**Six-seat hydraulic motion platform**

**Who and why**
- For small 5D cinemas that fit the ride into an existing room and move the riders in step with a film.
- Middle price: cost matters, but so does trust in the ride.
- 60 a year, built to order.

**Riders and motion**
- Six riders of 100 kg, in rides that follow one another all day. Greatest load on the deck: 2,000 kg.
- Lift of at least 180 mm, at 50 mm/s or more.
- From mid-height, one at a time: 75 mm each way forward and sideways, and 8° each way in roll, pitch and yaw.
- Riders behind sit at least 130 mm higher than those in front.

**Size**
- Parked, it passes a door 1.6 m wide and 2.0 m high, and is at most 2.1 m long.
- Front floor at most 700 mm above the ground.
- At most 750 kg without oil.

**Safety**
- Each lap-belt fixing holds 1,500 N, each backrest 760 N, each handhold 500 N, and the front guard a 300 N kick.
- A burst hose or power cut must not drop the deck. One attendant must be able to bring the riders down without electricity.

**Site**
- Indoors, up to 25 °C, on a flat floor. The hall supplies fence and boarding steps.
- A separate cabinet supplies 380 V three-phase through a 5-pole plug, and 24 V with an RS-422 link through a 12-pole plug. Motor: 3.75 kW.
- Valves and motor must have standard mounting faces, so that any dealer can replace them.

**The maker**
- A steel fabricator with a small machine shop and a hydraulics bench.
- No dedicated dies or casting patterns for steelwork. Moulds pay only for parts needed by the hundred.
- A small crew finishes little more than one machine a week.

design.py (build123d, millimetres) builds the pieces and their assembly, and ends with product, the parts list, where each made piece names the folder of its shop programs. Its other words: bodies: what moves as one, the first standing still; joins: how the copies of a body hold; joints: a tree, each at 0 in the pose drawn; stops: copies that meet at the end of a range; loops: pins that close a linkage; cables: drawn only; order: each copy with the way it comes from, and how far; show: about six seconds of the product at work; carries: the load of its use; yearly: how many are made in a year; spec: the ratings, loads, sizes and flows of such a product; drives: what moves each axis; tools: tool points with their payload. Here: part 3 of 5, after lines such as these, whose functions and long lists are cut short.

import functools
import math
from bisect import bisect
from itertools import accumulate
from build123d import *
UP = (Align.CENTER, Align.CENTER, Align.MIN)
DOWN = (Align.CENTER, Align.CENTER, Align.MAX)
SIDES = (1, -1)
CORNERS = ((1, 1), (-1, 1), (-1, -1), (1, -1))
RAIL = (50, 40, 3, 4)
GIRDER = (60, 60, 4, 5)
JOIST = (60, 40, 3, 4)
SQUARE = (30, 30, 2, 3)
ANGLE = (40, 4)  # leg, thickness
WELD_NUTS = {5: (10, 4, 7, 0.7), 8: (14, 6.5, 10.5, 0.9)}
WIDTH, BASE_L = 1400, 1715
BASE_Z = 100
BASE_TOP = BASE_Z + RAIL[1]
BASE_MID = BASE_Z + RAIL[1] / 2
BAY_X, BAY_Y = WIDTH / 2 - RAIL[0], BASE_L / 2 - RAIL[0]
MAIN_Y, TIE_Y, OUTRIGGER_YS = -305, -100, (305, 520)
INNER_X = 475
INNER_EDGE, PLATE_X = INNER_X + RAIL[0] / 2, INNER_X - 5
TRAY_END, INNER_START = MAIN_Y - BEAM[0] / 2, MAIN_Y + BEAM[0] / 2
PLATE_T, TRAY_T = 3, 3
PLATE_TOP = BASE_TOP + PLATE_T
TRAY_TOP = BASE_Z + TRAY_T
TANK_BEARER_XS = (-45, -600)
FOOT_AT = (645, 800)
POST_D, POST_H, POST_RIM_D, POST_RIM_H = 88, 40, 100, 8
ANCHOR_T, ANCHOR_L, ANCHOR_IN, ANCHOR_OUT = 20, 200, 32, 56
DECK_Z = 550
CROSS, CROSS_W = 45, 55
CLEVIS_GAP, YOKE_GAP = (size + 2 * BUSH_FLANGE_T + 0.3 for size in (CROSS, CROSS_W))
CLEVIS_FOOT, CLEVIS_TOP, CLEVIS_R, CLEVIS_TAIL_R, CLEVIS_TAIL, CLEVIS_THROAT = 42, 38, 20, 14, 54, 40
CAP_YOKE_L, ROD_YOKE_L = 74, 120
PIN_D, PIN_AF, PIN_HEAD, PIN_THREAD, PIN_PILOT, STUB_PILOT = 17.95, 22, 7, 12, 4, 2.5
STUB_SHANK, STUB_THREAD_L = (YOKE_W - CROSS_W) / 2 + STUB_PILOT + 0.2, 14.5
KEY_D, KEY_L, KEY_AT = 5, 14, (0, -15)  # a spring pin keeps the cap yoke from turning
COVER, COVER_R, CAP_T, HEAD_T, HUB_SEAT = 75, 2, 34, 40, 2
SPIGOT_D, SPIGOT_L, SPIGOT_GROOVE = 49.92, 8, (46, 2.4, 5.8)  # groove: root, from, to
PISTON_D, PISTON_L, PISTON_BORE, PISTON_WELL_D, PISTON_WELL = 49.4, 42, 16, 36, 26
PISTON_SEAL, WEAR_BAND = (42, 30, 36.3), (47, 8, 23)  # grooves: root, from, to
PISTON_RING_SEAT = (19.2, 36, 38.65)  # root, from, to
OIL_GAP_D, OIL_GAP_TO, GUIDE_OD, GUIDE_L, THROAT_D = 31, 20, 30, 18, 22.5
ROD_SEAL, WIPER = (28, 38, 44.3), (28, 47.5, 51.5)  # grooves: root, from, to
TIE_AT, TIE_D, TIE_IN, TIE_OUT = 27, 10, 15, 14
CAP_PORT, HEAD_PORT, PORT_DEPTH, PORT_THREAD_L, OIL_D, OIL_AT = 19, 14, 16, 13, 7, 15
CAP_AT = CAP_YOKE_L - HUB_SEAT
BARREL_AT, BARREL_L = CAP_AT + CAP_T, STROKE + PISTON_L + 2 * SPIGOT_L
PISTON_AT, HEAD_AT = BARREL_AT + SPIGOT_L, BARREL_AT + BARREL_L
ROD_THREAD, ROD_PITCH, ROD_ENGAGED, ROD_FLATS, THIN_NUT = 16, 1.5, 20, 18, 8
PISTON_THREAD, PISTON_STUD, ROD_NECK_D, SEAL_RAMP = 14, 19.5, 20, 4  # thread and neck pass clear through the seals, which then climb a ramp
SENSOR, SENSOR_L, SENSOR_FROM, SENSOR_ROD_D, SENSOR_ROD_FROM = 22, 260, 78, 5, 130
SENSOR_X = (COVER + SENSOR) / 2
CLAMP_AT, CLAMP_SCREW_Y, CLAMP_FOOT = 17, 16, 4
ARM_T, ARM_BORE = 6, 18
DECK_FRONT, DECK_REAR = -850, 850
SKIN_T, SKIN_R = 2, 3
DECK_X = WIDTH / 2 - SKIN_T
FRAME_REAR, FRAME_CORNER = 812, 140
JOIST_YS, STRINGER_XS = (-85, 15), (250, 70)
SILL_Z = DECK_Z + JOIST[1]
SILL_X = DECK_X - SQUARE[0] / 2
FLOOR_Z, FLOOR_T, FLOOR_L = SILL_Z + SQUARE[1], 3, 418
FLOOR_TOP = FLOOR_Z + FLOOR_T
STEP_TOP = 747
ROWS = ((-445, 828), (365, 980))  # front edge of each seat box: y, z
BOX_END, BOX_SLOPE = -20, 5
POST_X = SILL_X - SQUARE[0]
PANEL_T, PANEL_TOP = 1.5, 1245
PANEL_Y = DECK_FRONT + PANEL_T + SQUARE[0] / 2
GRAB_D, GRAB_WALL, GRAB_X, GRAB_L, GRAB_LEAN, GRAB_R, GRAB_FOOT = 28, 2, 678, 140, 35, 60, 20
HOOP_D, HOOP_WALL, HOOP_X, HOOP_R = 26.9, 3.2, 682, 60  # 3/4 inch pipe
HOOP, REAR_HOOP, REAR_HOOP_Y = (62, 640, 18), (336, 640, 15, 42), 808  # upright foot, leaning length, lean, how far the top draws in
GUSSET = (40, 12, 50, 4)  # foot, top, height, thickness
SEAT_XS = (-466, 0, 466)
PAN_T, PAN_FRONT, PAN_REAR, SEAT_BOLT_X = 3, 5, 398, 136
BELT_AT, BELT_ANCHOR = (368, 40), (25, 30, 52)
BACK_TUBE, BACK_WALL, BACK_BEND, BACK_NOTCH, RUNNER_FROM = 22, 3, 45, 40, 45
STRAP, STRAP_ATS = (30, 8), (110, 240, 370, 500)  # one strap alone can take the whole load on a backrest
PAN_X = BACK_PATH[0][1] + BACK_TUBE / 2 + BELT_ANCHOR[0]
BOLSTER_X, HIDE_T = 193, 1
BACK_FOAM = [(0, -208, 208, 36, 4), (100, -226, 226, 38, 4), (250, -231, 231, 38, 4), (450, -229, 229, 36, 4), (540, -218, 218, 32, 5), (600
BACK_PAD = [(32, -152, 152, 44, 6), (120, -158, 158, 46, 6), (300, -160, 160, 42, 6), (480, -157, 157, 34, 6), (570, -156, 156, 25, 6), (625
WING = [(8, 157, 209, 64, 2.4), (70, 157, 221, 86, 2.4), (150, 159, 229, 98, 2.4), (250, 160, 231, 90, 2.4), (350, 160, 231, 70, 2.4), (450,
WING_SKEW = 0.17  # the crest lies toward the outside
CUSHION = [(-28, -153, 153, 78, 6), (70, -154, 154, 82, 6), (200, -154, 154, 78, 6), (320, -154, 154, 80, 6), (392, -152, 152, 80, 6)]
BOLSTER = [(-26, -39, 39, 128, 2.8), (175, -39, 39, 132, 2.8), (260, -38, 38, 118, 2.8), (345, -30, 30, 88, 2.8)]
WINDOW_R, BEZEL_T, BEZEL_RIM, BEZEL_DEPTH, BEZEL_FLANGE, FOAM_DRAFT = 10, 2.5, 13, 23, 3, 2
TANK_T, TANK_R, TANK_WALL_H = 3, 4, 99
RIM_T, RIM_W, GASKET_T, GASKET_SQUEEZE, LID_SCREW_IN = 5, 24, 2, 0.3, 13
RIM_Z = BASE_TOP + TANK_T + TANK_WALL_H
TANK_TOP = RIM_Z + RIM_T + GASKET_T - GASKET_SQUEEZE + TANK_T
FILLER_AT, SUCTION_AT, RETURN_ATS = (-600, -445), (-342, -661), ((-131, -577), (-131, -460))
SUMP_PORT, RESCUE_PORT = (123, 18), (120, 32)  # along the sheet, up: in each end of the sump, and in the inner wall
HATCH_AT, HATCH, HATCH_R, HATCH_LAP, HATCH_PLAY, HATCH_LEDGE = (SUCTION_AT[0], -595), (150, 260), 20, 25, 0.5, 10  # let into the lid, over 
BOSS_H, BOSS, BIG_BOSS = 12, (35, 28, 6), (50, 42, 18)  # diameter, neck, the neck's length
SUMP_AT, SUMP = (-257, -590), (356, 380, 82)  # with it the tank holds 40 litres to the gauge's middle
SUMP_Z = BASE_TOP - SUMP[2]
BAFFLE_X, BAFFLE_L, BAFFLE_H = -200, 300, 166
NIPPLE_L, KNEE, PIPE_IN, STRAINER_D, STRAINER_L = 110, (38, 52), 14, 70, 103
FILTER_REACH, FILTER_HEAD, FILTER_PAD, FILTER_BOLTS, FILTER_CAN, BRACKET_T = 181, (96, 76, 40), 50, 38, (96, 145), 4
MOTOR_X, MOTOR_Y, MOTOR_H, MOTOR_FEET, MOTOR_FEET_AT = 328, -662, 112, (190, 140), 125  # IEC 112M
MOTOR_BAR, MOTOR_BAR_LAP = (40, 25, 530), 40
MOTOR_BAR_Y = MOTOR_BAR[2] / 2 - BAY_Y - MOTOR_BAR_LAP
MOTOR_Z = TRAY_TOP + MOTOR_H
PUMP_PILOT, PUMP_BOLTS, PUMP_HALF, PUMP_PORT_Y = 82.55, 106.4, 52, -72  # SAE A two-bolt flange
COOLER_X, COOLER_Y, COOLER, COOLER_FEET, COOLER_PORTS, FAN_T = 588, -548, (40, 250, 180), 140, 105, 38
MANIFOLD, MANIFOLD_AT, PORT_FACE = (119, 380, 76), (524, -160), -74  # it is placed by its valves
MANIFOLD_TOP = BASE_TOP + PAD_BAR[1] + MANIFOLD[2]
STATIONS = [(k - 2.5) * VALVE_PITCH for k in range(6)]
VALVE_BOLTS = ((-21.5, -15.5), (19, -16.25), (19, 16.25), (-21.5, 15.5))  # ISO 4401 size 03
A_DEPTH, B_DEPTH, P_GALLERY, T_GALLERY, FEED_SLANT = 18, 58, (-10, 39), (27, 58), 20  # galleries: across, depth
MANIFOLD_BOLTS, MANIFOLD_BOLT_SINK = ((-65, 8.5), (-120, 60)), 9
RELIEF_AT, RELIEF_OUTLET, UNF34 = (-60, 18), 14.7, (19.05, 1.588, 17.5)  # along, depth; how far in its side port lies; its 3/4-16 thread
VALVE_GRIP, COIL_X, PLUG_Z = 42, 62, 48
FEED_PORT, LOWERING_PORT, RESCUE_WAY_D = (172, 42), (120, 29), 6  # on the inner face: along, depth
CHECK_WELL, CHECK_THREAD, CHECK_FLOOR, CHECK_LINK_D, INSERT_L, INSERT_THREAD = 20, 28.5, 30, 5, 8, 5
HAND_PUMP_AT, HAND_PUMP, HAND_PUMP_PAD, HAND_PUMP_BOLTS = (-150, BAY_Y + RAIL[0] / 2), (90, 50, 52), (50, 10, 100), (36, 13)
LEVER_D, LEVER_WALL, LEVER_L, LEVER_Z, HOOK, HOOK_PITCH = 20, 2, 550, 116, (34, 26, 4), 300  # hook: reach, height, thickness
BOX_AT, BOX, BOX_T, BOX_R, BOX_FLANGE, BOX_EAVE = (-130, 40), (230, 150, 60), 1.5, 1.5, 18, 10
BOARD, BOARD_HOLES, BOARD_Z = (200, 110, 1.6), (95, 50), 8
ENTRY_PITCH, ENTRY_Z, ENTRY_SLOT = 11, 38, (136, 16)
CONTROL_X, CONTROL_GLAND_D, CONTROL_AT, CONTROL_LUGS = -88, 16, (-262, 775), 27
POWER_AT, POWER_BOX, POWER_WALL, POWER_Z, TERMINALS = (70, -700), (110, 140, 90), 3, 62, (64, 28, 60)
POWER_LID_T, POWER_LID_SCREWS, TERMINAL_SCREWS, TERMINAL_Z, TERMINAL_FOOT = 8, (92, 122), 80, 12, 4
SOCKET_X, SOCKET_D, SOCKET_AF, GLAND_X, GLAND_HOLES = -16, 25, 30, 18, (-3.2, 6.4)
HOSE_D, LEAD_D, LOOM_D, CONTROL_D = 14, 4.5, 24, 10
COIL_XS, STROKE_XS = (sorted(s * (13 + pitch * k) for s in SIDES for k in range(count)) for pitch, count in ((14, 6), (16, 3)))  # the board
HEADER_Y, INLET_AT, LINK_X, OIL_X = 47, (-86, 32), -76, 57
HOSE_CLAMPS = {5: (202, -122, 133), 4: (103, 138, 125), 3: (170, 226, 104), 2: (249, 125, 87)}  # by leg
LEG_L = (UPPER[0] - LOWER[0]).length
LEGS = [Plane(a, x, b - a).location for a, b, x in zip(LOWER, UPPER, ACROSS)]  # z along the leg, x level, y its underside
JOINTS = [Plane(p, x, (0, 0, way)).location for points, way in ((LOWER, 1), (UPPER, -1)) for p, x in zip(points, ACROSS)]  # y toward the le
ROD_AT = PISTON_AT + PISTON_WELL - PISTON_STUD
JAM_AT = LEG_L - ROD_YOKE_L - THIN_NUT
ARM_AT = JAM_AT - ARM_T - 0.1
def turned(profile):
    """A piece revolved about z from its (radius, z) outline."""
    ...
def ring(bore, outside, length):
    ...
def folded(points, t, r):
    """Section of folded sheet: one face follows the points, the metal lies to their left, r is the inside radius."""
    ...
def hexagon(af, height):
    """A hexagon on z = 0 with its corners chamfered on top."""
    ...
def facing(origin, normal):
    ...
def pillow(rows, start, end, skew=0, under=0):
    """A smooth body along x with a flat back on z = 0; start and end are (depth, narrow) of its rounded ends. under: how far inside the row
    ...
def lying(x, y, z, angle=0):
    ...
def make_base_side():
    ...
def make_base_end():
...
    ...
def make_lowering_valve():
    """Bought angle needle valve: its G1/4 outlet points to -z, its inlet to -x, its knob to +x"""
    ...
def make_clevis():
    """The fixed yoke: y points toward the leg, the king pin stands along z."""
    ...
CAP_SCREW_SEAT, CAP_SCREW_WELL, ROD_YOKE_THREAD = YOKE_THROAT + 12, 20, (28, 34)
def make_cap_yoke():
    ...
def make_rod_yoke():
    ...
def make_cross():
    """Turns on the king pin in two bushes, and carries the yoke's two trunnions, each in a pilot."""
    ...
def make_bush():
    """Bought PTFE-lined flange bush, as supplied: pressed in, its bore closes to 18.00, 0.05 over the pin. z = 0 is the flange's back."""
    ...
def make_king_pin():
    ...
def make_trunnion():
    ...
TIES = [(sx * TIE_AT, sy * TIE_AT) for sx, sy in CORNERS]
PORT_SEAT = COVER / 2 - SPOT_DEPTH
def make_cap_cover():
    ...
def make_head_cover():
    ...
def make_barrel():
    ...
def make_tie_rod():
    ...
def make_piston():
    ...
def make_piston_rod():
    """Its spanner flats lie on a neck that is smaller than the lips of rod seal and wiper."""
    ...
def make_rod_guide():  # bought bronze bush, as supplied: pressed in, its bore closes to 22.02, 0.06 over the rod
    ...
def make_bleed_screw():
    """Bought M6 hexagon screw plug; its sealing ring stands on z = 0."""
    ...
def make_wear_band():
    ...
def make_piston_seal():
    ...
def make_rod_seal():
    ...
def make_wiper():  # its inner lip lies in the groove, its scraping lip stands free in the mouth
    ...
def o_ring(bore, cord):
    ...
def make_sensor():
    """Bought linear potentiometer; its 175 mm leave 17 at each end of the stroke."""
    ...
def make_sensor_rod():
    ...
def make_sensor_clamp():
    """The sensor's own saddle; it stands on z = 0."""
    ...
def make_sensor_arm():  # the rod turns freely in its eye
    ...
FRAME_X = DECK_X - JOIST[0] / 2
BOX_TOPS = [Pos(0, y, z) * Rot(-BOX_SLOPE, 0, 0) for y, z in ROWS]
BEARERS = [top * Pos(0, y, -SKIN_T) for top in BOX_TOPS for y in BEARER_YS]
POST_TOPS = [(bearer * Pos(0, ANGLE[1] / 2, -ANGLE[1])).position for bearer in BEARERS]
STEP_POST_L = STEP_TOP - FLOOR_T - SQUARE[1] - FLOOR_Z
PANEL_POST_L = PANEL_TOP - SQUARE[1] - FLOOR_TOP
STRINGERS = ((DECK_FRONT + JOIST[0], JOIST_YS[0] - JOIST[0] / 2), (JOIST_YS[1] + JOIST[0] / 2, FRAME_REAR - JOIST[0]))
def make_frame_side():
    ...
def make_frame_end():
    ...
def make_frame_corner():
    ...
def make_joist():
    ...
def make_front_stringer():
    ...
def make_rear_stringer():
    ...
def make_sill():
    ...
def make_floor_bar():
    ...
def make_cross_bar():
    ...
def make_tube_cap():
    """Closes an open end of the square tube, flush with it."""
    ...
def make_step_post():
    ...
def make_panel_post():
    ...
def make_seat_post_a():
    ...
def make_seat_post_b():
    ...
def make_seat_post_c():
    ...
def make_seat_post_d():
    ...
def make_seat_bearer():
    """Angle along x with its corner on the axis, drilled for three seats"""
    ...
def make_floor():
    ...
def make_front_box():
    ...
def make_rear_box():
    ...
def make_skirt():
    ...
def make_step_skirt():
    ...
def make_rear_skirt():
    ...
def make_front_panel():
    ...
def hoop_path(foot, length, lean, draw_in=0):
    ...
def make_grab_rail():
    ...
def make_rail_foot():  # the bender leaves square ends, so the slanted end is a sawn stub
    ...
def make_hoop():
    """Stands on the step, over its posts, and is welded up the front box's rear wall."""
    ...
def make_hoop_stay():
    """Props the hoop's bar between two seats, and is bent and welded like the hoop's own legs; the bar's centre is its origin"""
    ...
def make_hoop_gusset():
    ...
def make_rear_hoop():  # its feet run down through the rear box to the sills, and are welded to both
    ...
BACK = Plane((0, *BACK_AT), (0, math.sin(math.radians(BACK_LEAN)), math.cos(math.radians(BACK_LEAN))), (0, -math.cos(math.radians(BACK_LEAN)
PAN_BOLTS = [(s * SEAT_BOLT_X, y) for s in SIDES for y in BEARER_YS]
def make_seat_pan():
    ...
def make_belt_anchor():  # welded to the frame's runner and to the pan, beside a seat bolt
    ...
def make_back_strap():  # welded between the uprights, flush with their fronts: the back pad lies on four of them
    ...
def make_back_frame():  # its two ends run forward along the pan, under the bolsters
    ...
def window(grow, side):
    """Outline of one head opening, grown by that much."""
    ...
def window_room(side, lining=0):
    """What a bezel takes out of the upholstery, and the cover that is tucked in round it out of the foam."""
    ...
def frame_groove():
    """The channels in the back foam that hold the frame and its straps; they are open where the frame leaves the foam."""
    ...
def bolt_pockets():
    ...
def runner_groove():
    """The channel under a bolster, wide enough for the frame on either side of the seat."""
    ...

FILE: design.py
FORMS = {"back": (BACK_FOAM, (25, 0.04), (52, 0.7)), "pad": (BACK_PAD, (45, 0.05), (52, 0.7)), "wing": (WING, (40, 0.3), (30, 0.6), WING_SKEW),
         "cushion": (CUSHION, (50, 0.05), (25, 0.04)), "bolster": (BOLSTER, (165, 0.2), (45, 0.4))}


@functools.cache
def body(name, under=HIDE_T):
    """An upholstered body without its channels: the foam, or with under = 0 the foam and its cover."""
    with BuildPart() as part:
        add(pillow(*FORMS[name], under=under))
        if name in ("back", "pad"):
            add([window_room(s, under) for s in SIDES], mode=Mode.SUBTRACT)
    return part.part


@functools.cache
def seat_cover(name, start=None, end=None):
    """It is open at start or end, where the frame comes out."""
    with BuildPart() as part:
        add(body(name, 0))
        add(body(name), mode=Mode.SUBTRACT)
        for x, keep in ((start, Keep.TOP), (end, Keep.BOTTOM)):
            if x:
                split(bisect_by=Plane.YZ.offset(x), keep=keep)
    return part.part


def grooved_foam(name, grooves):
    with BuildPart() as part:
        add(body(name))
        add(grooves, mode=Mode.SUBTRACT)
    return part.part


def mirrored(piece, plane=Plane.XZ):
    with BuildPart() as part:
        add(mirror(piece, plane, mode=Mode.PRIVATE))
    return part.part


def make_back_foam():
    return grooved_foam("back", frame_groove())


def make_back_cover():
    return seat_cover("back", start=BACK_NOTCH + 2)


def make_back_pad():
    return body("pad")


def make_pad_cover():
    return seat_cover("pad")


def make_right_wing():
    return body("wing")


def make_right_wing_cover():
    return seat_cover("wing")


def make_left_wing():
    return mirrored(make_right_wing())


def make_left_wing_cover():
    return mirrored(make_right_wing_cover())


def make_cushion():
    return grooved_foam("cushion", bolt_pockets())


def make_cushion_cover():
    return seat_cover("cushion")


def make_bolster():
    return grooved_foam("bolster", runner_groove())


def make_bolster_cover():
    return seat_cover("bolster", end=BOLSTER[-1][0] - 6)


def bezel(side):
    """Half the lining of a head opening; the two halves meet at z = 0."""
    with BuildPart() as part:
        extrude(window(BEZEL_T, side), amount=BEZEL_DEPTH + 1, taper=-FOAM_DRAFT)
        extrude(Pos(0, 0, BEZEL_DEPTH) * window(BEZEL_RIM, side), amount=BEZEL_FLANGE, taper=FOAM_DRAFT)
        extrude(window(0, side), amount=BEZEL_DEPTH + BEZEL_FLANGE, taper=-FOAM_DRAFT, mode=Mode.SUBTRACT)
        top, back = (part.faces().filter_by(Plane.XY).sort_by(Axis.Z)[k] for k in (-1, -2))
        fillet(top.inner_wires()[0].edges(), BEZEL_T + 1)
        fillet(part.faces().sort_by(Axis.Z)[-1].outer_wire().edges(), 2)
        fillet(back.inner_wires()[0].edges(), 1)
    return part.part


def make_right_bezel():
    return bezel(1)


def make_left_bezel():
    return bezel(-1)


BELT_W, BELT_T, BELT_LEAN, BELT_TAIL = 46, 2, 30, 110
# Over the bolster, up in a slack loop, and forward along the cushion: middle, across. With 420 of webbing in each half and the tail, it opens to 1100 between its bolts
BELT_RUN = [((222.5, 348, 75), (0, 0.87, 0.5)), ((224, 335, 99), (0, 0.88, 0.47)), ((216, 318, 124), (-0.1, 0.96, 0.25)), ((192, 305, 134), (-0.2, 1, -0.05)), ((165, 298, 118), (-0.2, 1, -0.05)), ((143, 292, 99), (-0.2, 1, 0)),
            ((122, 286, 93), (-0.25, 1, 0)), ((104, 279, 108), (-0.35, 1, 0)), ((96, 274, 133), (-0.5, 1, 0)), ((84, 262, 156), (-0.8, 1, 0)), ((68, 242, 160), (-1, 0.9, 0)), ((58, 224, 141), (-1, 0.6, 0)),
            ((55, 216, 113), (-1, 0.35, 0)), ((51, 201, 93), (-1, 0.2, 0)), ((48, 176, 85.5), (-1, 0.1, 0)), ((47, 140, 85.5), (-1, 0, 0))]


def belt(buckle):
    """Half a bought lap belt as it lies on the cushion: anchor plate, webbing, and the buckle, or the adjusting tongue with its tail."""
    points = [Vector(at) for at, _ in BELT_RUN]
    x, y, z = points[-1]
    with BuildPart() as part:
        for (at, across), before, after in zip(BELT_RUN, points[:1] + points, points[1:] + points[-1:]):
            along = (after - before).normalized()
            with BuildSketch(Plane(at, Vector(across) - along * along.dot(Vector(across)), along)):
                Rectangle(BELT_W, BELT_T)
        loft()
        with BuildSketch(Plane((PAN_X, *BELT_AT), (0, -math.sin(math.radians(BELT_LEAN)), math.cos(math.radians(BELT_LEAN))), (1, 0, 0))):
            with Locations((15, 0)):
                RectangleRounded(62, 32, 12)
            Circle(5.5, mode=Mode.SUBTRACT)
        extrude(amount=3)
        with BuildSketch(Plane.XY.offset(z + (-1.5 if buckle else 0.5))):
            with Locations((x, y - 22)):
                RectangleRounded(52, 60, 8)
            if not buckle:
                with Locations((x, y - 36)):
                    Rectangle(14, 12, mode=Mode.SUBTRACT)
        extrude(amount=20 if buckle else 4)
        if not buckle:
            with BuildSketch(Plane.XY.offset(z + 4)):
                with Locations(Pos(x, y) * Rot(0, 0, 20) * Pos(BELT_TAIL / 2 - 20, 0)):
                    Rectangle(BELT_TAIL, BELT_W)
            extrude(amount=BELT_T)
    return part.part


def make_buckle_belt():
    return belt(True)


def make_tongue_belt():
    return mirrored(belt(False), Plane.YZ)


# ---------------------------------------------------------------- valve driver box and power box

BOX_TRAY = [(-BOX[1] / 2, BOX[2]), (-BOX[1] / 2, 0), (BOX[1] / 2, 0), (BOX[1] / 2, BOX[2])]
BOX_LID = [(s * (BOX[0] / 2 + 0.3 + out), z) for s in (-1, 1) for out, z in ((BOX_T + BOX_FLANGE + 2, BOX_T), (BOX_T, BOX_T), (BOX_T, BOX[2] + BOX_T))[::-s]][::-1]
BOARD_SCREWS = [(k * BOARD_HOLES[0], s * BOARD_HOLES[1]) for k in (-1, 0, 1) for s in SIDES]
ENTRIES = [Plane((0, s * BOX[1] / 2, ENTRY_Z), (1, 0, 0), (0, s, 0)).location for s in (-1, 1)]
ENTRY_XS = [(k - 5.5) * ENTRY_PITCH for k in range(12)]
CONTROL_GLAND = facing((CONTROL_X, BOX[1] / 2, ENTRY_Z), (0, 1, 0))
POWER_SOCKET, POWER_GLAND = (Plane((x, s * POWER_BOX[1] / 2, POWER_Z), (1, 0, 0), (0, s, 0)).location for x, s in ((SOCKET_X, -1), (GLAND_X, 1)))


def make_box_tray():
    with BuildPart() as part:
        extrude(Plane.YZ * folded(BOX_TRAY, BOX_T, BOX_R), amount=BOX[0] / 2, both=True)
        fillet(part.edges().filter_by(Axis.Y).group_by(Axis.Z)[-1], 2 * BOX_R)
        with BuildSketch(*[Plane(entry) for entry in ENTRIES]):
            RectangleRounded(*ENTRY_SLOT, 3)
        extrude(amount=-BOX_T, mode=Mode.SUBTRACT)
        with Locations(CONTROL_GLAND):
            Hole(CONTROL_GLAND_D / 2 + 0.2, BOX_T + 1)
        with Locations(*BOARD_SCREWS):
            Hole(2.1, BOX_T + 1)
        with Locations(*TRAY_SCREWS):
            Hole(2.75, BOX_T + 1)
    return part.part


def make_box_lid():
    """Its eaves shed drips beyond the seams and the entries."""
    with BuildPart() as part:
        extrude(Plane.XZ * folded(BOX_LID, BOX_T, BOX_R), amount=BOX[1] / 2 + BOX_EAVE, both=True)
        with Locations(*BOX_SCREWS):
            Hole(2.75, BOX_T + 1)
    return part.part


def make_driver_board():
    with BuildPart() as part:
        Box(*BOARD, align=UP)
        with Locations(*BOARD_SCREWS):
            Hole(1.6)
    return part.part


def entry_strip(xs):
    """Bought rubber entry strip, pierced only where it grips a lead; it buttons into its slot."""
    with BuildPart() as part:
        for grow, z, t in ((3, 0, 3), (0, -BOX_T, BOX_T), (1, -BOX_T - 2, 2)):
            with BuildSketch(Plane.XY.offset(z)):
                RectangleRounded(ENTRY_SLOT[0] + 2 * grow, ENTRY_SLOT[1] + 2 * grow, 3 + grow)
            extrude(amount=t)
        with Locations(*[(x, 0) for x in xs]):
            Hole(LEAD_D / 2 + 0.05)
    return part.part


def make_cable_entry():
    return entry_strip(ENTRY_XS)


def make_sensor_entry():
    return entry_strip([*STROKE_XS, OIL_X])


def make_control_gland():
    """Bought cable gland, M16 x 1.5."""
    with BuildPart() as part:
        add(turned([(0, -8), (CONTROL_GLAND_D / 2, -8), (CONTROL_GLAND_D / 2, 0), (9.5, 0), (9.5, 18), (7.5, 22), (0, 22)]))
        add(hexagon(20, 4))
        Hole(CONTROL_D / 2)
    return part.part


CONTROL_TAIL = Pos(0, -40, 17) * Rot(-90, 0, 0)


def make_control_socket():
    """Bought surface inlet with its own gland; the cabinet's plug comes from +y."""
    with BuildPart() as part:
        Box(36, 50, 34, align=UP)
        fillet(part.edges().filter_by(Axis.Z), 4)
        with BuildSketch():
            SlotOverall(2 * CONTROL_LUGS + 14, 14)
            with Locations(*CONTROL_SCREWS):
                Circle(2.75, mode=Mode.SUBTRACT)
        extrude(amount=CLIP_FOOT)
        with Locations(CONTROL_TAIL):
            Cylinder(9, 20, align=UP)
            with Locations((0, 0, 65)):
                add(ring(20, 26, 20))
    return part.part


def power_outline(t, grow=0):
    with BuildPart() as part:
        with BuildSketch():
            RectangleRounded(POWER_BOX[0] + 2 * grow, POWER_BOX[1] + 2 * grow, 8 + grow)
        extrude(amount=t)
    return part.part


POWER_THREADS = [*(Pos(sx * POWER_LID_SCREWS[0] / 2, sy * POWER_LID_SCREWS[1] / 2, POWER_BOX[2]) for sx, sy in CORNERS), *(Pos(s * TERMINAL_SCREWS / 2, 0, TERMINAL_Z) for s in SIDES)]


def make_power_box():
    """Bought die-cast box with M4 bosses for its lid and terminals, holed for its inlet, its gland and two screws."""
    with BuildPart() as part:
        add(power_outline(POWER_BOX[2]))
        with Locations((0, 0, POWER_WALL)):
            add(power_outline(POWER_BOX[2], -POWER_WALL), mode=Mode.SUBTRACT)
        for boss in POWER_THREADS:
            with Locations(boss):
                Cylinder(6.5, boss.position.Z, align=DOWN)
                Cylinder(2, 10, align=DOWN, mode=Mode.SUBTRACT)
        with Locations(POWER_SOCKET, POWER_GLAND):
            Hole(SOCKET_D / 2 + 0.2, POWER_WALL + 1)
        with Locations(*POWER_SCREWS):
            Hole(2.75, POWER_WALL + 1)
    return part.part


def make_power_lid():  # its sealing cord isn't drawn
    with BuildPart() as part:
        add(power_outline(POWER_LID_T))
        fillet(part.faces().sort_by(Axis.Z)[-1].edges(), 2)
        add(power_outline(POWER_LID_T - POWER_WALL, -POWER_WALL), mode=Mode.SUBTRACT)
        with GridLocations(*POWER_LID_SCREWS, 2, 2):
            Cylinder(6.5, POWER_LID_T, align=UP)
            Hole(2.25)
    return part.part


def make_terminal_strip():
    """Five shrouded terminals, each with ways for the inlet, the motor and the fan."""
    with BuildPart() as part:
        Box(*TERMINALS, align=UP)
        Box(TERMINAL_SCREWS + 12, 14, TERMINAL_FOOT, align=UP)
        with GridLocations(TERMINAL_SCREWS, 0, 2, 1):
            Hole(2.25)
        with Locations((0, 0, TERMINALS[2])):
            with GridLocations(TERMINALS[0] / 5, TERMINALS[1] / 2, 5, 2):
                Hole(2.5, 4)
    return part.part


def make_socket():
    """Bought panel socket, M25 x 1.5."""
    return turned([(0, -12), (SOCKET_D / 2, -12), (SOCKET_D / 2, 0), (16, 0), (16, 3), (13, 3), (13, 20), (10, 20), (10, 8), (0, 8)])


def make_gland():
    """Bought cable gland for the motor and fan leads, M25 x 1.5."""
    with BuildPart() as part:
        add(turned([(0, -12), (SOCKET_D / 2, -12), (SOCKET_D / 2, 0), (14, 0), (14, 18), (12, 22), (0, 22)]))
        add(hexagon(SOCKET_AF, 5))
        for x, d in zip(GLAND_HOLES, (12, 6)):
            with Locations((x, 0)):
                Hole(d / 2)
    return part.part


# ---------------------------------------------------------------- standard parts

def hex_bolt(d, length):
    af, head = {6: (10, 4), 8: (13, 5.3), 10: (16, 6.4)}[d]
    with BuildPart() as part:
        add(hexagon(af, head))
        Cylinder(d / 2, length, align=DOWN)
    return part.part


def cap_screw(d, length):
    head, key = {3: (5.5, 2.5), 4: (7, 3), 5: (8.5, 4), 8: (13, 6), 12: (18, 10)}[d]
    with BuildPart() as part:
        Cylinder(head / 2, d, align=UP)
        Cylinder(d / 2, length, align=DOWN)
        with BuildSketch(Plane.XY.offset(d)):
            RegularPolygon(key / 2, 6, major_radius=False)
        extrude(amount=-0.55 * d, mode=Mode.SUBTRACT)
    return part.part


def make_lid_screw():
    """ISO 7380, M5 x 10."""
    with BuildPart() as part:
        add(turned([(0, -10), (2.5, -10), (2.5, 0), (4.75, 0), (4.75, 0.4), (4.3, 1.1), (1.9, 2.75), (0, 2.75)]))
        with BuildSketch(Plane.XY.offset(2.75)):
            RegularPolygon(1.5, 6, major_radius=False)
        extrude(amount=-2, mode=Mode.SUBTRACT)
    return part.part


def nut(d, af, height):
    with BuildPart() as part:
        add(hexagon(af, height))
        Hole(d / 2)
    return part.part


def lock_nut(d):
    """ISO 7040, with its nylon collar."""
    af, height, overall = {5: (8, 4.7, 6.2), 8: (13, 6.8, 9.2), 10: (16, 8.4, 11.4), 14: (21, 12.8, 17)}[d]
    with BuildPart() as part:
        add(hexagon(af, height))
        with Locations((0, 0, height)):
            Cone(0.47 * af, 0.4 * af, overall - height, align=UP)
        Hole(d / 2)
    return part.part


def weld_nut(d):
    """DIN 929; its pilot sits in the sheet's hole, below z = 0."""
    af, height, hole, pilot = WELD_NUTS[d]
    with BuildPart() as part:
        add(hexagon(af, height))
        Cylinder(hole / 2 - 0.05, pilot, align=DOWN)
        Hole(d / 2)
    return part.part


def make_spring_pin():
    """ISO 8752, as fitted: its slit is closed."""
    return turned([(1.5, 0), (KEY_D / 2 - 0.4, 0), (KEY_D / 2, 1), (KEY_D / 2, KEY_L - 1), (KEY_D / 2 - 0.4, KEY_L), (1.5, KEY_L)])


def make_lock_washer():
    """DIN 6797 A, M5, as pressed flat."""
    with BuildPart() as part:
        with BuildSketch():
            Circle(5)
            Circle(2.65, mode=Mode.SUBTRACT)
            with PolarLocations(5, 8):
                Rectangle(2.4, 1.4, mode=Mode.SUBTRACT)
        extrude(amount=LOCK_WASHER_T)
    return part.part


def make_earth_lug():
    with BuildPart() as part:
        with BuildSketch():
            Circle(5.5)
            Rectangle(16, 6, align=(Align.MIN, Align.CENTER))
            Circle(2.65, mode=Mode.SUBTRACT)
        extrude(amount=1)
        with Locations(Pos(12, 0, 3.5) * Rot(0, 90, 0)):
            Cylinder(3.2, 10, align=UP)
    return part.part


# ---------------------------------------------------------------- places

def standing(x, y, z0, z1):
    """A tube on end; its +z side looks forward."""
    return Plane((x, y, (z0 + z1) / 2), (0, 0, 1), (0, -1, 0)).location


def on_legs(*places):
    return [leg * place for leg in LEGS for place in places]


def on_seats(*places):
    return [seat * place for seat in SEATS for place in places]


def up(z):
    return Pos(0, 0, z)


FLIP = Rot(180, 0, 0)
SEATS = [top * Pos(x, 0, 0) for top in BOX_TOPS for x in SEAT_XS]
ALONG_SEAT = Pos(0, 0, PAN_T) * Rot(0, 0, 90)
BOLSTERS = [Pos(s * BOLSTER_X, 0) * ALONG_SEAT for s in SIDES]
FEET = [Pos(sx * FOOT_AT[0], sy * FOOT_AT[1]) for sx, sy in CORNERS]
TANK_WALLS = up(BASE_TOP + TANK_T)
LEVEL_PLACE, SUMP_PLACE = TANK_WALLS * LEVEL_FACE.location, Pos(*SUMP_AT, SUMP_Z)
SUMP_ENDS = [SUMP_PLACE * Plane((0, s * SUMP[1] / 2, TANK_T), (s, 0, 0), (0, -s, 0)).location for s in SIDES]
HATCH_SEAT, HATCH_TOP = Pos(*HATCH_AT, TANK_TOP - TANK_T), TANK_TOP + GASKET_T - GASKET_SQUEEZE
LARGE_BOSSES = [Pos(*FILLER_AT, TANK_TOP), Pos(*SUCTION_AT, HATCH_TOP)]
SENSOR_BOSS, DRAIN_BOSS = (end * Pos(SUMP_PORT) * Rot(0, 180, 0) for end in SUMP_ENDS)
SMALL_BOSSES = [*(Pos(*at, TANK_TOP) for at in RETURN_ATS), DRAIN_BOSS, LEVEL_PLACE, SENSOR_BOSS, TANK_WALLS * RESCUE_FACE.location]
DRAIN_COCK, OIL_SENSOR, TANK_COUPLING = (SMALL_BOSSES[k] * up(BOSS_H) for k in (2, 4, 5))
NIPPLE = LARGE_BOSSES[1] * up(PIPE_IN - BIG_BOSS[2] - NIPPLE_L)
KNEE_PLACE = NIPPLE * up(PIPE_IN - KNEE[0])
SUCTION_ELBOW = LARGE_BOSSES[1] * up(BOSS_H) * Rot(0, 0, -10)
DRAIN_ELBOW, RETURN_ELBOW = (boss * up(BOSS_H) for boss in SMALL_BOSSES[:2])
FILTER = RETURN_ELBOW * Pos(FILTER_REACH, 0, MEDIUM_AF)

MOTOR = Pos(MOTOR_X, MOTOR_Y, MOTOR_Z)
COOLER_PLACE = Pos(COOLER_X, COOLER_Y, TRAY_TOP)
FAN_FACE = COOLER_PLACE * Plane((COOLER[0] / 2, 0, FAN_Z), (0, 1, 0), (1, 0, 0)).location
BLOCK = Pos(*MANIFOLD_AT, MANIFOLD_TOP)
VALVES = [BLOCK * Pos(0, y) for y in STATIONS]
PLUGS = [valve * lying(s * COIL_X, 0, PLUG_Z, 90 + s * 90) for valve in VALVES for s in SIDES]
COUPLINGS = [BLOCK * inward(y, depth) * Rot(0, 0, 90) for y in STATIONS for depth in (A_DEPTH, B_DEPTH)]
P_ENDS, T_ENDS = ([BLOCK * end for end in gallery_ends(gallery)] for gallery in (P_GALLERY, T_GALLERY))
RELIEF_PLACE, RESCUE_COUPLINGS = BLOCK * inward(*RELIEF_AT), [BLOCK * inward(*at) for at in (FEED_PORT, LOWERING_PORT)]
COOLER_IN, COOLER_OUT = (COOLER_PLACE * port for port in COOLER_RETURNS)
HAND_PUMP_PLACE = Pos(*HAND_PUMP_AT, BASE_TOP + HAND_PUMP_PAD[1])
PUMP_COUPLINGS = [HAND_PUMP_PLACE * port for port in (HAND_PUMP_OUT, HAND_PUMP_SIDE * LOWERING_INLET, HAND_PUMP_IN)]  # feed, lowering, tank
LEVER_REST = Plane((HAND_PUMP_AT[0], BASE_L / 2, LEVER_Z), (0, 1, 0), (1, 0, 0)).location
GAUGE = P_ENDS[1] * Pos(GAUGE_AT) * Rot(-90, 0, 0) * Rot(0, 0, 180)
HOSE_SIDES = (1, -1, 1, -1, 1, -1)  # the side of each leg, along its x, on which its hoses leave
BURST_VALVES = [leg * Plane((0, PORT_SEAT, z), (side, 0, 0), (0, 1, 0)).location for leg, side in zip(LEGS, HOSE_SIDES) for z in (CAP_AT + CAP_PORT, HEAD_AT + HEAD_PORT)]
PUMP_DRAIN = MOTOR * PUMP_PORTS[2][0]
COOLER_ELBOWS = [COOLER_PLACE * COOLER_INLETS[0] * Rot(0, 0, 205), COOLER_PLACE * COOLER_INLETS[1] * Rot(0, 0, 165)]
BLEEDS = [facing((-PORT_SEAT, 0, z), (-1, 0, 0)) for z in (CAP_AT + CAP_PORT, HEAD_AT + HEAD_PORT)]
TWIN_CLAMPS = {k: lying(x, y, PLATE_TOP, angle) for k, (x, y, angle) in HOSE_CLAMPS.items()}
ROD_YOKE = up(LEG_L) * FLIP
SIDEWAYS = [Rot(0, s * 90, 0) for s in SIDES]
CLAMPS = [Plane((COVER / 2, 0, z + CLAMP_AT), (0, 0, 1), (1, 0, 0)).location for z in (CAP_AT, HEAD_AT)]
CASE, CONTROL, POWER = Pos(*BOX_AT, PLATE_TOP), Pos(*CONTROL_AT, PLATE_TOP), Pos(*POWER_AT, TRAY_TOP)
HOOP_FOOT, REAR_HOOP_FOOT = Pos(0, BOX_END + HOOP_D / 2, STEP_TOP), Pos(0, REAR_HOOP_Y, FLOOR_Z)
HOOP_BAR, REAR_HOOP_BAR = (foot * Pos(0, *hoop_path(*hoop)[2][1:]) * Rot(-hoop[2], 0, 0) for foot, hoop in ((HOOP_FOOT, HOOP), (REAR_HOOP_FOOT, REAR_HOOP)))
GRAB = Pos(0, PANEL_Y, PANEL_TOP) * Rot(-GRAB_LEAN, 0, 0)
FRAME_MID, FRAME_Y = DECK_Z + JOIST[1] / 2, (FRAME_REAR + DECK_FRONT) / 2
CORNER_IN = FRAME_CORNER / 2 + JOIST[0] / 2 / math.sqrt(2)
SILL_MID = SILL_Z + SQUARE[1] / 2
FLOOR_BAR_YS = (DECK_FRONT + SQUARE[0] / 2, (DECK_FRONT + ROWS[0][0]) / 2, ROWS[0][0], DECK_REAR - SKIN_T - SQUARE[0] / 2)
STEP_YS = (BOX_END + 12, ROWS[1][0])
FLOORS = [Pos(0, DECK_FRONT + PANEL_T + FLOOR_L / 2, FLOOR_Z), Pos(0, BOX_END - 4 + FLOOR_L / 2, STEP_TOP - FLOOR_T) * Rot(0, 0, 180)]
SEAT_POSTS = [[standing(s * x, top.Y, SILL_Z, top.Z) for x in (POST_X, STRINGER_XS[k // 2]) for s in SIDES] for k, top in enumerate(POST_TOPS)]
SKIRTS = [Plane.YZ.offset(x).location for x in (DECK_X, -WIDTH / 2)]
POWER_STUDS = [POWER * Pos(x, y, POWER_WALL) * Rot(0, 0, 180) for x, y in POWER_SCREWS]
CASE_STUDS = [*(CASE * Pos(x, y, BOX_T) for x, y in BOX_SCREWS + TRAY_SCREWS), POWER_STUDS[0]]
EARTH_STUDS = [POWER_STUDS[1], Pos(*EARTH_AT, PLATE_TOP) * Rot(0, 0, -90), UPPER_ANCHORS[1] * Pos(*DECK_EARTH, ANCHOR_T) * Rot(0, 0, 180)]
EARTH_LUGS = [stud * up(LOCK_WASHER_T) for stud in EARTH_STUDS]
TUBE_CAPS = [*(Plane((s * SILL_X, DECK_FRONT, SILL_MID), (1, 0, 0), (0, 1, 0)).location for s in SIDES), *(Plane((s * DECK_X, PANEL_Y, PANEL_TOP - SQUARE[1] / 2), (0, 1, 0), (-s, 0, 0)).location for s in SIDES)]


def copies(piece, places):
    return [place * piece for place in places]


if __name__ == "__main__":
    assembly = Compound(children=[
        *copies(make_base_side(), [lying(s * (BAY_X + RAIL[0] / 2), 0, BASE_MID, s * 90) for s in SIDES]),  # Base side
        *copies(make_base_end(), [lying(0, s * (BAY_Y + RAIL[0] / 2), BASE_MID, 90 + s * 90) for s in SIDES]),  # Base end
        lying(0, MAIN_Y, BASE_MID) * make_main_beam(),  # Main beam-1
        *copies(make_inner_rail(), [lying(s * INNER_X, (BAY_Y + INNER_START) / 2, BASE_MID, 90) for s in SIDES]),  # Inner rail
        *copies(make_girder(), [Plane((s * INNER_X, 0, BASE_Z - GIRDER[0] / 2), (0, 1, 0), (-1, 0, 0)).location for s in SIDES]),  # Girder
        lying(0, OUTRIGGER_YS[1], BASE_MID) * make_rear_beam(),  # Rear beam-1
        *copies(make_outrigger(), [lying(s * (BAY_X + INNER_EDGE) / 2, y, BASE_MID) for y in OUTRIGGER_YS for s in SIDES]),  # Outrigger
        *copies(make_short_tie(), [lying(s * (BAY_X + INNER_EDGE) / 2, TIE_Y, BASE_MID) for s in SIDES]),  # Short tie
        up(BASE_Z) * make_tray(),  # Tray-1
        *copies(make_tank_bearer(), [lying(x, (TRAY_END - BAY_Y) / 2, BASE_MID, 90) for x in TANK_BEARER_XS]),  # Tank bearer
        up(BASE_TOP) * make_base_plate(),  # Base plate-1
        *copies(weld_nut(5), [Pos(x, y, z) * FLIP for holes, z in ((PLATE_HOLES, BASE_TOP), (TRAY_HOLES, BASE_Z)) for x, y in holes]),  # Plate nut
        *copies(make_lower_anchor(), LOWER_ANCHORS),  # Lower anchor
        *copies(make_motor_bar(), [lying(MOTOR_X + s * MOTOR_FEET[0] / 2, MOTOR_BAR_Y, BASE_Z - MOTOR_BAR[1], 90) for s in SIDES]),  # Motor bar
        *copies(make_manifold_pad(), [Pos(x, y, BASE_TOP) for x, y in MANIFOLD_PADS]),  # Manifold pad
        Pos(*HAND_PUMP_AT, BASE_TOP) * make_hand_pump_pad(),  # Hand pump pad-1
        *copies(make_lever_hook(), [LEVER_REST * up((s * HOOK_PITCH - HOOK[2]) / 2) for s in SIDES]),  # Lever hook
        *copies(make_foot_post(), [foot * up(BASE_Z - POST_H) for foot in FEET]),  # Foot post
        *copies(make_foot(), FEET),  # Foot
        up(BASE_TOP) * make_tank_bottom(),  # Tank bottom-1
        TANK_WALLS * make_tank_outer_wall(),  # Tank outer wall-1
        TANK_WALLS * make_tank_inner_wall(),  # Tank inner wall-1
        SUMP_PLACE * make_sump(),  # Sump-1
        *copies(make_sump_end(), SUMP_ENDS),  # Sump end
        Plane((BAFFLE_X, SUMP_AT[1] + SUMP[1] / 2 - TANK_T, SUMP_Z + TANK_T), (0, -1, 0), (-1, 0, 0)).location * make_baffle(),  # Baffle-1
        up(RIM_Z) * make_tank_rim(),  # Tank rim-1
        up(RIM_Z + RIM_T) * make_lid_gasket(),  # Lid gasket-1
        up(TANK_TOP - TANK_T) * make_tank_lid(),  # Tank lid-1
        HATCH_SEAT * up(-RIM_T) * make_hatch_ring(),  # Hatch ring-1
        HATCH_SEAT * make_hatch_gasket(),  # Hatch gasket-1
        Pos(*HATCH_AT, HATCH_TOP - TANK_T) * make_hatch(),  # Hatch-1
        *copies(make_large_boss(), LARGE_BOSSES),  # Large boss
        *copies(make_small_boss(), SMALL_BOSSES),  # Small boss
        *copies(make_lid_screw(), [Pos(x, y, TANK_TOP) for x, y in LID_SCREWS] + [Pos(*HATCH_AT, HATCH_TOP) * Pos(x, y) for x, y in HATCH_SCREWS]),  # Lid screw
        LARGE_BOSSES[0] * up(BOSS_H) * make_breather(),  # Breather-1
        SUCTION_ELBOW * make_suction_elbow(),  # Suction elbow-1
        NIPPLE * make_suction_nipple(),  # Suction nipple-1
        KNEE_PLACE * make_suction_knee(),  # Suction knee-1
        KNEE_PLACE * Pos(0, KNEE[1] - PIPE_IN) * Rot(-90, 0, 0) * make_suction_strainer(),  # Suction strainer-1
        DRAIN_ELBOW * make_drain_elbow(),  # Drain elbow-1
        RETURN_ELBOW * make_return_elbow(),  # Return elbow-1
        FILTER * make_return_filter(),  # Return filter-1
        FILTER * up(-FILTER_HEAD[2] / 2) * make_filter_can(),  # Filter can-1
        FILTER * FILTER_PORTS[0] * make_filter_coupling(),  # Filter coupling-1
        FILTER * Pos(0, FILTER_PAD + BRACKET_T) * Rot(90, 0, 0) * make_filter_bracket(),  # Filter bracket-1
        *copies(hex_bolt(8, 16), [FILTER * screw * up(BRACKET_T) for screw in FILTER_SCREWS]),  # Filter bolt
        LEVEL_PLACE * up(BOSS_H) * make_level_gauge(),  # Level gauge-1
        DRAIN_COCK * make_drain_cock(),  # Drain cock-1
        DRAIN_COCK * COCK_STEM * make_cock_handle(),  # Cock handle-1
        *copies(make_plug(), [DRAIN_COCK * up(COCK_L), T_ENDS[1]]),  # Plug
        OIL_SENSOR * make_oil_sensor(),  # Oil sensor-1
        TANK_COUPLING * make_tank_coupling(),  # Tank coupling-1
        MOTOR * make_motor(),  # Motor-1
        MOTOR * Pos(0, MOTOR_FEET_AT, 110) * make_eye_bolt(),  # Eye bolt-1
        MOTOR * make_pump(),  # Pump-1
        *copies(hex_bolt(10, 30), [MOTOR * Pos(x, y, 14 - MOTOR_H) for x, y in MOTOR_BOLTS]),  # Motor bolt
        *copies(hex_bolt(10, 25), [MOTOR * Pos(s * PUMP_BOLTS / 2, -PUMP_FLANGE_T) * Rot(90, 0, 0) for s in SIDES]),  # Pump bolt
        MOTOR * PUMP_PORTS[0][0] * make_suction_bend(),  # Suction bend-1
        MOTOR * PUMP_PORTS[1][0] * make_pressure_elbow(),  # Pressure elbow-1
        COOLER_PLACE * make_cooler(),  # Cooler-1
        FAN_FACE * make_fan(),  # Fan-1
        FAN_FACE * up(FAN_T) * make_fan_guard(),  # Fan guard-1
        *copies(hex_bolt(8, 20), [COOLER_PLACE * Pos(0, s * COOLER_FEET, 3) for s in SIDES]),  # Cooler bolt
        *copies(lock_nut(8), [COOLER_PLACE * Pos(0, s * COOLER_FEET, -TRAY_T) * FLIP for s in SIDES]),  # Cooler nut
        BLOCK * make_manifold(),  # Manifold-1
        *copies(cap_screw(8, 75), [BLOCK * Pos(x, y, -MANIFOLD_BOLT_SINK) for y in MANIFOLD_BOLTS[1] for x in MANIFOLD_BOLTS[0]]),  # Manifold screw
        *copies(make_valve(), VALVES),  # Valve
        *copies(cap_screw(5, 50), [valve * Pos(x, y, VALVE_GRIP) for valve in VALVES for x, y in VALVE_BOLTS]),  # Valve screw
        *copies(make_coil_plug(), PLUGS),  # Coil plug
        *copies(make_port_coupling(), COUPLINGS),  # Port coupling
        PUMP_DRAIN * make_drain_coupling(),  # Drain coupling-1
        *copies(make_port_elbow(), COOLER_ELBOWS),  # Port elbow
        P_ENDS[0] * make_check_valve(),  # Check valve-1
        *copies(make_return_coupling(), [T_ENDS[0], COOLER_OUT]),  # Return coupling
        COOLER_IN * make_cooler_elbow(),  # Cooler elbow-1
        RELIEF_PLACE * make_relief_valve(),  # Relief valve-1
        RELIEF_PLACE * up(-HEAD_RING[1] / 2) * o_ring(*HEAD_RING),  # Relief head ring-1
        RELIEF_PLACE * up(sum(NOSE_GROOVE[1:]) / 2) * o_ring(*NOSE_RING),  # Relief nose ring-1
        *copies(make_check_insert(), [BLOCK * well * up(INSERT_L - CHECK_FLOOR) for well in FEED_WELLS]),  # Feed check
        *copies(make_check_insert(), [BLOCK * well * up(INSERT_L - CHECK_FLOOR) for well in LOWERING_WELLS]),  # Lowering check
        *copies(make_gallery_plug(), [BLOCK * mouth * up(-PLUG_SINK) for mouth in FEED_WELLS + LOWERING_WELLS + RESCUE_ENDS + RELIEF_LINKS[2:]]),  # Gallery plug
        *copies(make_link_plug(), [BLOCK * mouth * up(-PLUG_SINK) for mouth in RELIEF_LINKS[:2]]),  # Link plug
        *copies(make_rescue_coupling(), RESCUE_COUPLINGS),  # Rescue coupling
        HAND_PUMP_PLACE * make_hand_pump(),  # Hand pump-1
        *copies(cap_screw(8, 60), [HAND_PUMP_PLACE * Pos(x, y, HAND_PUMP[2]) for x, y in HAND_PUMP_HOLES]),  # Hand pump screw
        HAND_PUMP_PLACE * HAND_PUMP_SIDE * make_lowering_valve(),  # Lowering valve-1
        *copies(make_pump_coupling(), PUMP_COUPLINGS),  # Pump coupling
        LEVER_REST * Pos(HOOK[0] / 2, 0, -LEVER_L / 2) * make_pump_lever(),  # Pump lever-1
        P_ENDS[1] * make_gauge_cock(),  # Gauge cock-1
        GAUGE * make_gauge(),  # Gauge-1
        GAUGE * Pos(14, 0, DIAL_Z) * Rot(0, 90, 0) * make_gauge_dial(),  # Gauge dial-1
        CASE * make_box_tray(),  # Box tray-1
        CASE * make_box_lid(),  # Box lid-1
        *copies(cap_screw(5, 12), [stud * up(LOCK_WASHER_T) for stud in CASE_STUDS] + [lug * up(1) for lug in EARTH_LUGS]),  # Box screw
        *copies(ring(3, 4.2, BOARD_Z), [CASE * Pos(x, y) for x, y in BOARD_SCREWS]),  # Standoff
        CASE * up(BOARD_Z) * make_driver_board(),  # Driver board-1
        *copies(cap_screw(3, 6), [CASE * Pos(x, y, BOARD_Z + BOARD[2]) for x, y in BOARD_SCREWS]),  # Board screw
        CASE * ENTRIES[0] * make_cable_entry(),  # Cable entry-1
        CASE * ENTRIES[1] * make_sensor_entry(),  # Sensor entry-1
        CASE * CONTROL_GLAND * make_control_gland(),  # Control gland-1
        CASE * CONTROL_GLAND * up(-BOX_T) * FLIP * nut(CONTROL_GLAND_D, 19, 4),  # Gland nut-1
        CONTROL * make_control_socket(),  # Control socket-1
        POWER * make_power_box(),  # Power box-1
        POWER * up(TERMINAL_Z) * make_terminal_strip(),  # Terminal strip-1
        *copies(cap_screw(4, 12), [POWER * boss * up(TERMINAL_FOOT) for boss in POWER_THREADS[4:]]),  # Terminal screw
        *copies(cap_screw(4, 16), [POWER * boss * up(POWER_LID_T) for boss in POWER_THREADS[:4]]),  # Power lid screw
        POWER * up(POWER_BOX[2]) * make_power_lid(),  # Power lid-1
        POWER * POWER_SOCKET * make_socket(),  # Power socket-1
        POWER * POWER_GLAND * make_gland(),  # Gland-1
        *copies(nut(SOCKET_D, SOCKET_AF, 5), [POWER * place * up(-POWER_WALL) * FLIP for place in (POWER_SOCKET, POWER_GLAND)]),  # Socket nut
        *copies(make_loom_clip(), [screw for screw, _ in CLIPS["Loom"]]),  # Loom clip
        *copies(make_lead_clip(), [screw for screw, _ in CLIPS["Lead"]]),  # Lead clip
        *copies(make_control_clip(), [screw for screw, _ in CLIPS["Control"]]),  # Control clip
        *copies(make_rescue_clip(), [screw for screw, _ in CLIPS["Rescue"]]),  # Rescue clip
        *copies(cap_screw(5, 16), [Pos(x, y, PLATE_TOP + CLIP_FOOT) for x, y in CLIP_HOLES]),  # Clip screw
        *copies(lock_nut(5), [Pos(x, y, BASE_TOP) * FLIP for x, y in CLIP_HOLES]),  # Clip nut
        *copies(make_clamp_plate(), TWIN_CLAMPS.values()),  # Clamp plate
        *copies(make_hose_clamp(), [at * up(CLAMP_PLATE_T) for at in TWIN_CLAMPS.values()]),  # Hose clamp
        *copies(hex_bolt(8, 30), [at * up(CLAMP_PLATE_T + HOSE_CLAMP[2]) for at in TWIN_CLAMPS.values()]),  # Clamp bolt
        *copies(make_lock_washer(), CASE_STUDS + EARTH_STUDS),  # Lock washer
        *copies(make_earth_lug(), EARTH_LUGS),  # Earth lug
        *copies(make_clevis(), JOINTS),  # Clevis
        *copies(cap_screw(12, 95), [joint * Pos(0, -CLEVIS_TAIL, CLEVIS_TOP) for joint in JOINTS]),  # Clevis screw
        *copies(make_king_pin(), [joint * up(CLEVIS_TOP + 0.2) for joint in JOINTS]),  # King pin
        *copies(make_cross(), JOINTS),  # Cross
        *copies(make_bush(), [joint * way * up(CROSS / 2) for joint in JOINTS for way in (Pos(), FLIP)]),  # Cross bush
        *copies(make_trunnion(), [joint * way * up(CROSS_W / 2 - STUB_PILOT + STUB_SHANK) for joint in JOINTS for way in SIDEWAYS]),  # Trunnion
        *copies(make_bush(), [joint * way * up(YOKE_GAP / 2) * FLIP for joint in JOINTS for way in SIDEWAYS]),  # Yoke bush
        *copies(make_cap_yoke(), LEGS),  # Cap yoke
        *copies(cap_screw(12, 30), on_legs(up(CAP_SCREW_SEAT) * FLIP)),  # Yoke screw
        *copies(make_spring_pin(), on_legs(Pos(*KEY_AT, CAP_YOKE_L - KEY_L / 2))),  # Yoke pin
        *copies(make_cap_cover(), on_legs(up(CAP_AT))),  # Cap cover
        *copies(make_barrel(), on_legs(up(BARREL_AT))),  # Barrel
        *copies(o_ring(SPIGOT_GROOVE[0], 2.5), on_legs(up(BARREL_AT + sum(SPIGOT_GROOVE[1:]) / 2), up(HEAD_AT - sum(SPIGOT_GROOVE[1:]) / 2))),  # Barrel ring
        *copies(make_head_cover(), on_legs(up(HEAD_AT))),  # Head cover
        *copies(make_rod_guide(), on_legs(up(HEAD_AT + OIL_GAP_TO))),  # Rod guide
        *copies(make_rod_seal(), on_legs(up(HEAD_AT + ROD_SEAL[1] + 0.35))),  # Rod seal
        *copies(make_wiper(), on_legs(up(HEAD_AT + WIPER[1] + 0.2))),  # Wiper
        *copies(make_tie_rod(), on_legs(*[Pos(x, y, BARREL_AT - TIE_IN) for x, y in TIES])),  # Tie rod
        *copies(lock_nut(10), on_legs(*[Pos(x, y, HEAD_AT + HEAD_T) for x, y in TIES])),  # Tie nut
        *copies(make_burst_valve(), BURST_VALVES),  # Burst valve
        *copies(make_bleed_screw(), on_legs(*BLEEDS)),  # Bleed screw
        *copies(make_piston_rod(), on_legs(up(ROD_AT))),  # Piston rod
        *copies(make_piston(), on_legs(up(PISTON_AT))),  # Piston
        *copies(o_ring(PISTON_BORE, 2), on_legs(up(PISTON_AT + sum(PISTON_RING_SEAT[1:]) / 2))),  # Piston ring
        *copies(make_piston_seal(), on_legs(up(PISTON_AT + PISTON_SEAL[1] + 0.35))),  # Piston seal
        *copies(make_wear_band(), on_legs(up(PISTON_AT + WEAR_BAND[1] + 0.15))),  # Wear band
        *copies(lock_nut(PISTON_THREAD), on_legs(up(PISTON_AT + PISTON_WELL) * FLIP)),  # Piston nut

        *copies(nut(ROD_THREAD, 24, THIN_NUT), on_legs(up(JAM_AT))),  # Rod nut
        *copies(make_rod_yoke(), on_legs(ROD_YOKE)),  # Rod yoke
        *copies(make_sensor(), on_legs(Pos(SENSOR_X, 0, SENSOR_FROM))),  # Sensor
        *copies(make_sensor_rod(), on_legs(Pos(SENSOR_X, 0, SENSOR_ROD_FROM))),  # Sensor rod
        *copies(make_sensor_clamp(), on_legs(*CLAMPS)),  # Sensor clamp
        *copies(cap_screw(4, 30), on_legs(*[clamp * Pos(0, s * CLAMP_SCREW_Y, SENSOR + CLAMP_FOOT) for clamp in CLAMPS for s in SIDES])),  # Clamp screw
        *copies(make_sensor_arm(), on_legs(up(ARM_AT))),  # Sensor arm
        *copies(lock_nut(5), on_legs(Pos(SENSOR_X, 0, ARM_AT + ARM_T))),  # Sensor nut
        *copies(make_frame_side(), [lying(s * FRAME_X, FRAME_Y, FRAME_MID, s * 90) for s in SIDES]),  # Frame side
        *copies(make_frame_end(), [lying(0, FRAME_REAR - JOIST[0] / 2, FRAME_MID, 180), lying(0, DECK_FRONT + JOIST[0] / 2, FRAME_MID)]),  # Frame end
        *copies(make_frame_corner(), [lying(sx * (DECK_X - CORNER_IN), FRAME_Y + sy * (FRAME_REAR - FRAME_Y - CORNER_IN), FRAME_MID, 135 + 90 * k) for k, (sx, sy) in enumerate(CORNERS)]),  # Frame corner
        *copies(make_joist(), [lying(0, y, FRAME_MID) for y in JOIST_YS]),  # Joist
        *copies(make_front_stringer(), [lying(s * STRINGER_XS[0], sum(STRINGERS[0]) / 2, FRAME_MID, 90) for s in SIDES]),  # Front stringer
        *copies(make_rear_stringer(), [lying(s * STRINGER_XS[1], sum(STRINGERS[1]) / 2, FRAME_MID, 90) for s in SIDES]),  # Rear stringer
        *copies(make_upper_anchor(), UPPER_ANCHORS),  # Upper anchor
        *copies(make_sill(), [lying(s * SILL_X, (DECK_FRONT + DECK_REAR - SKIN_T) / 2, SILL_MID, 90) for s in SIDES]),  # Sill
        *copies(make_floor_bar(), [lying(0, y, SILL_MID) for y in FLOOR_BAR_YS]),  # Floor bar
        *copies(make_step_post(), [standing(s * SILL_X, y, FLOOR_Z, FLOOR_Z + STEP_POST_L) for y in STEP_YS for s in SIDES]),  # Step post
        *copies(make_cross_bar(), [*(lying(0, y, STEP_TOP - FLOOR_T - SQUARE[1] / 2) for y in STEP_YS), lying(0, PANEL_Y, PANEL_TOP - SQUARE[1] / 2)]),  # Cross bar
        *copies(make_floor(), FLOORS),  # Floor
        *copies(make_seat_post_a(), SEAT_POSTS[0]),  # Seat post A
        *copies(make_seat_post_b(), SEAT_POSTS[1]),  # Seat post B
        *copies(make_seat_post_c(), SEAT_POSTS[2]),  # Seat post C
        *copies(make_seat_post_d(), SEAT_POSTS[3]),  # Seat post D
        *copies(make_seat_bearer(), [bearer * Pos(0, -ANGLE[0] / 2) * Rot(0, 180, 0) for bearer in BEARERS]),  # Seat bearer
        Pos() * make_front_box(),  # Front box-1
        Pos() * make_rear_box(),  # Rear box-1
        *copies(make_skirt(), SKIRTS),  # Skirt
        *copies(make_step_skirt(), SKIRTS),  # Step skirt
        *copies(make_rear_skirt(), SKIRTS),  # Rear skirt
        *copies(make_panel_post(), [standing(x, PANEL_Y, FLOOR_TOP, FLOOR_TOP + PANEL_POST_L) for x in (SILL_X, 0, -SILL_X)]),  # Panel post
        Pos(0, DECK_FRONT + PANEL_T, (PANEL_TOP + FLOOR_Z) / 2) * Rot(90, 0, 0) * make_front_panel(),  # Front panel-1
        *copies(make_tube_cap(), TUBE_CAPS),  # Tube cap
        *copies(make_rail_foot(), [GRAB * Pos(s * GRAB_X, 0) for s in SIDES]),  # Rail foot
        GRAB * make_grab_rail(),  # Grab rail-1
        HOOP_FOOT * make_hoop(),  # Hoop-1
        *copies(make_hoop_stay(), [HOOP_BAR * Pos((a + b) / 2, 0) for a, b in zip(SEAT_XS, SEAT_XS[1:])]),  # Hoop stay
        *copies(make_hoop_gusset(), [Plane((s * HOOP_X - GUSSET[3] / 2, BOX_END + HOOP_D, STEP_TOP), (0, 1, 0), (1, 0, 0)).location for s in SIDES]),  # Hoop gusset
        REAR_HOOP_FOOT * make_rear_hoop(),  # Rear hoop-1
        *copies(make_seat_pan(), SEATS),  # Seat pan
        *copies(make_back_frame(), SEATS),  # Back frame
        *copies(make_back_strap(), on_seats(*[BACK * Pos(w, 0, -STRAP[1]) * Rot(0, 0, 90) for w in STRAP_ATS])),  # Back strap
        *copies(make_belt_anchor(), on_seats(*[Plane((s * (PAN_X - BELT_ANCHOR[0]), BELT_AT[0], PAN_T + BELT_ANCHOR[2] / 2), (0, 0, 1), (s, 0, 0)).location for s in SIDES])),  # Belt anchor
        *copies(weld_nut(8), on_seats(*[Pos(x, y, PAN_T) for x, y in PAN_BOLTS])),  # Seat nut
        *copies(hex_bolt(8, 20), on_seats(*[Pos(x, y, -SKIN_T - ANGLE[1]) * FLIP for x, y in PAN_BOLTS])),  # Seat bolt
        *copies(make_back_foam(), on_seats(BACK * FLIP)),  # Back foam
        *copies(make_back_pad(), on_seats(BACK)),  # Back pad
        *copies(make_right_wing(), on_seats(BACK)),  # Right wing
        *copies(make_left_wing(), on_seats(BACK)),  # Left wing
        *copies(make_right_bezel(), on_seats(BACK, BACK * FLIP)),  # Right bezel
        *copies(make_left_bezel(), on_seats(BACK, BACK * FLIP)),  # Left bezel
        *copies(make_cushion(), on_seats(ALONG_SEAT)),  # Cushion
        *copies(make_bolster(), on_seats(*BOLSTERS)),  # Bolster
        *copies(make_back_cover(), on_seats(BACK * FLIP)),  # Back cover
        *copies(make_pad_cover(), on_seats(BACK)),  # Pad cover
        *copies(make_right_wing_cover(), on_seats(BACK)),  # Right wing cover
        *copies(make_left_wing_cover(), on_seats(BACK)),  # Left wing cover
        *copies(make_cushion_cover(), on_seats(ALONG_SEAT)),  # Cushion cover
        *copies(make_bolster_cover(), on_seats(*BOLSTERS)),  # Bolster cover
        *copies(make_buckle_belt(), SEATS),  # Buckle belt
        *copies(make_tongue_belt(), SEATS),  # Tongue belt
        *copies(hex_bolt(10, 25), on_seats(*[Pos(s * (PAN_X + 3), *BELT_AT) * way for s, way in zip(SIDES, SIDEWAYS)])),  # Belt bolt
    ])


# ---------------------------------------------------------------- the product

STEEL, BLACK, BRIGHT, ZINC, RED, HIDE = "mild steel S235", "#1b1a1c paint", "bright steel", "zinc steel", "#e2303f plastic", "#202024 plastic"
PRESSURE, CUT_OFF, RELIEF, FLOW = 5.5, 7, 8, 33  # MPa: full flow, no flow, relief; litres a minute at 1440 rpm, which take 3.7 kW
VALVE_FLOW = 4  # litres a minute at 1 MPa: wide open, one leg runs at about 100 mm/s at most, and needs no cushion
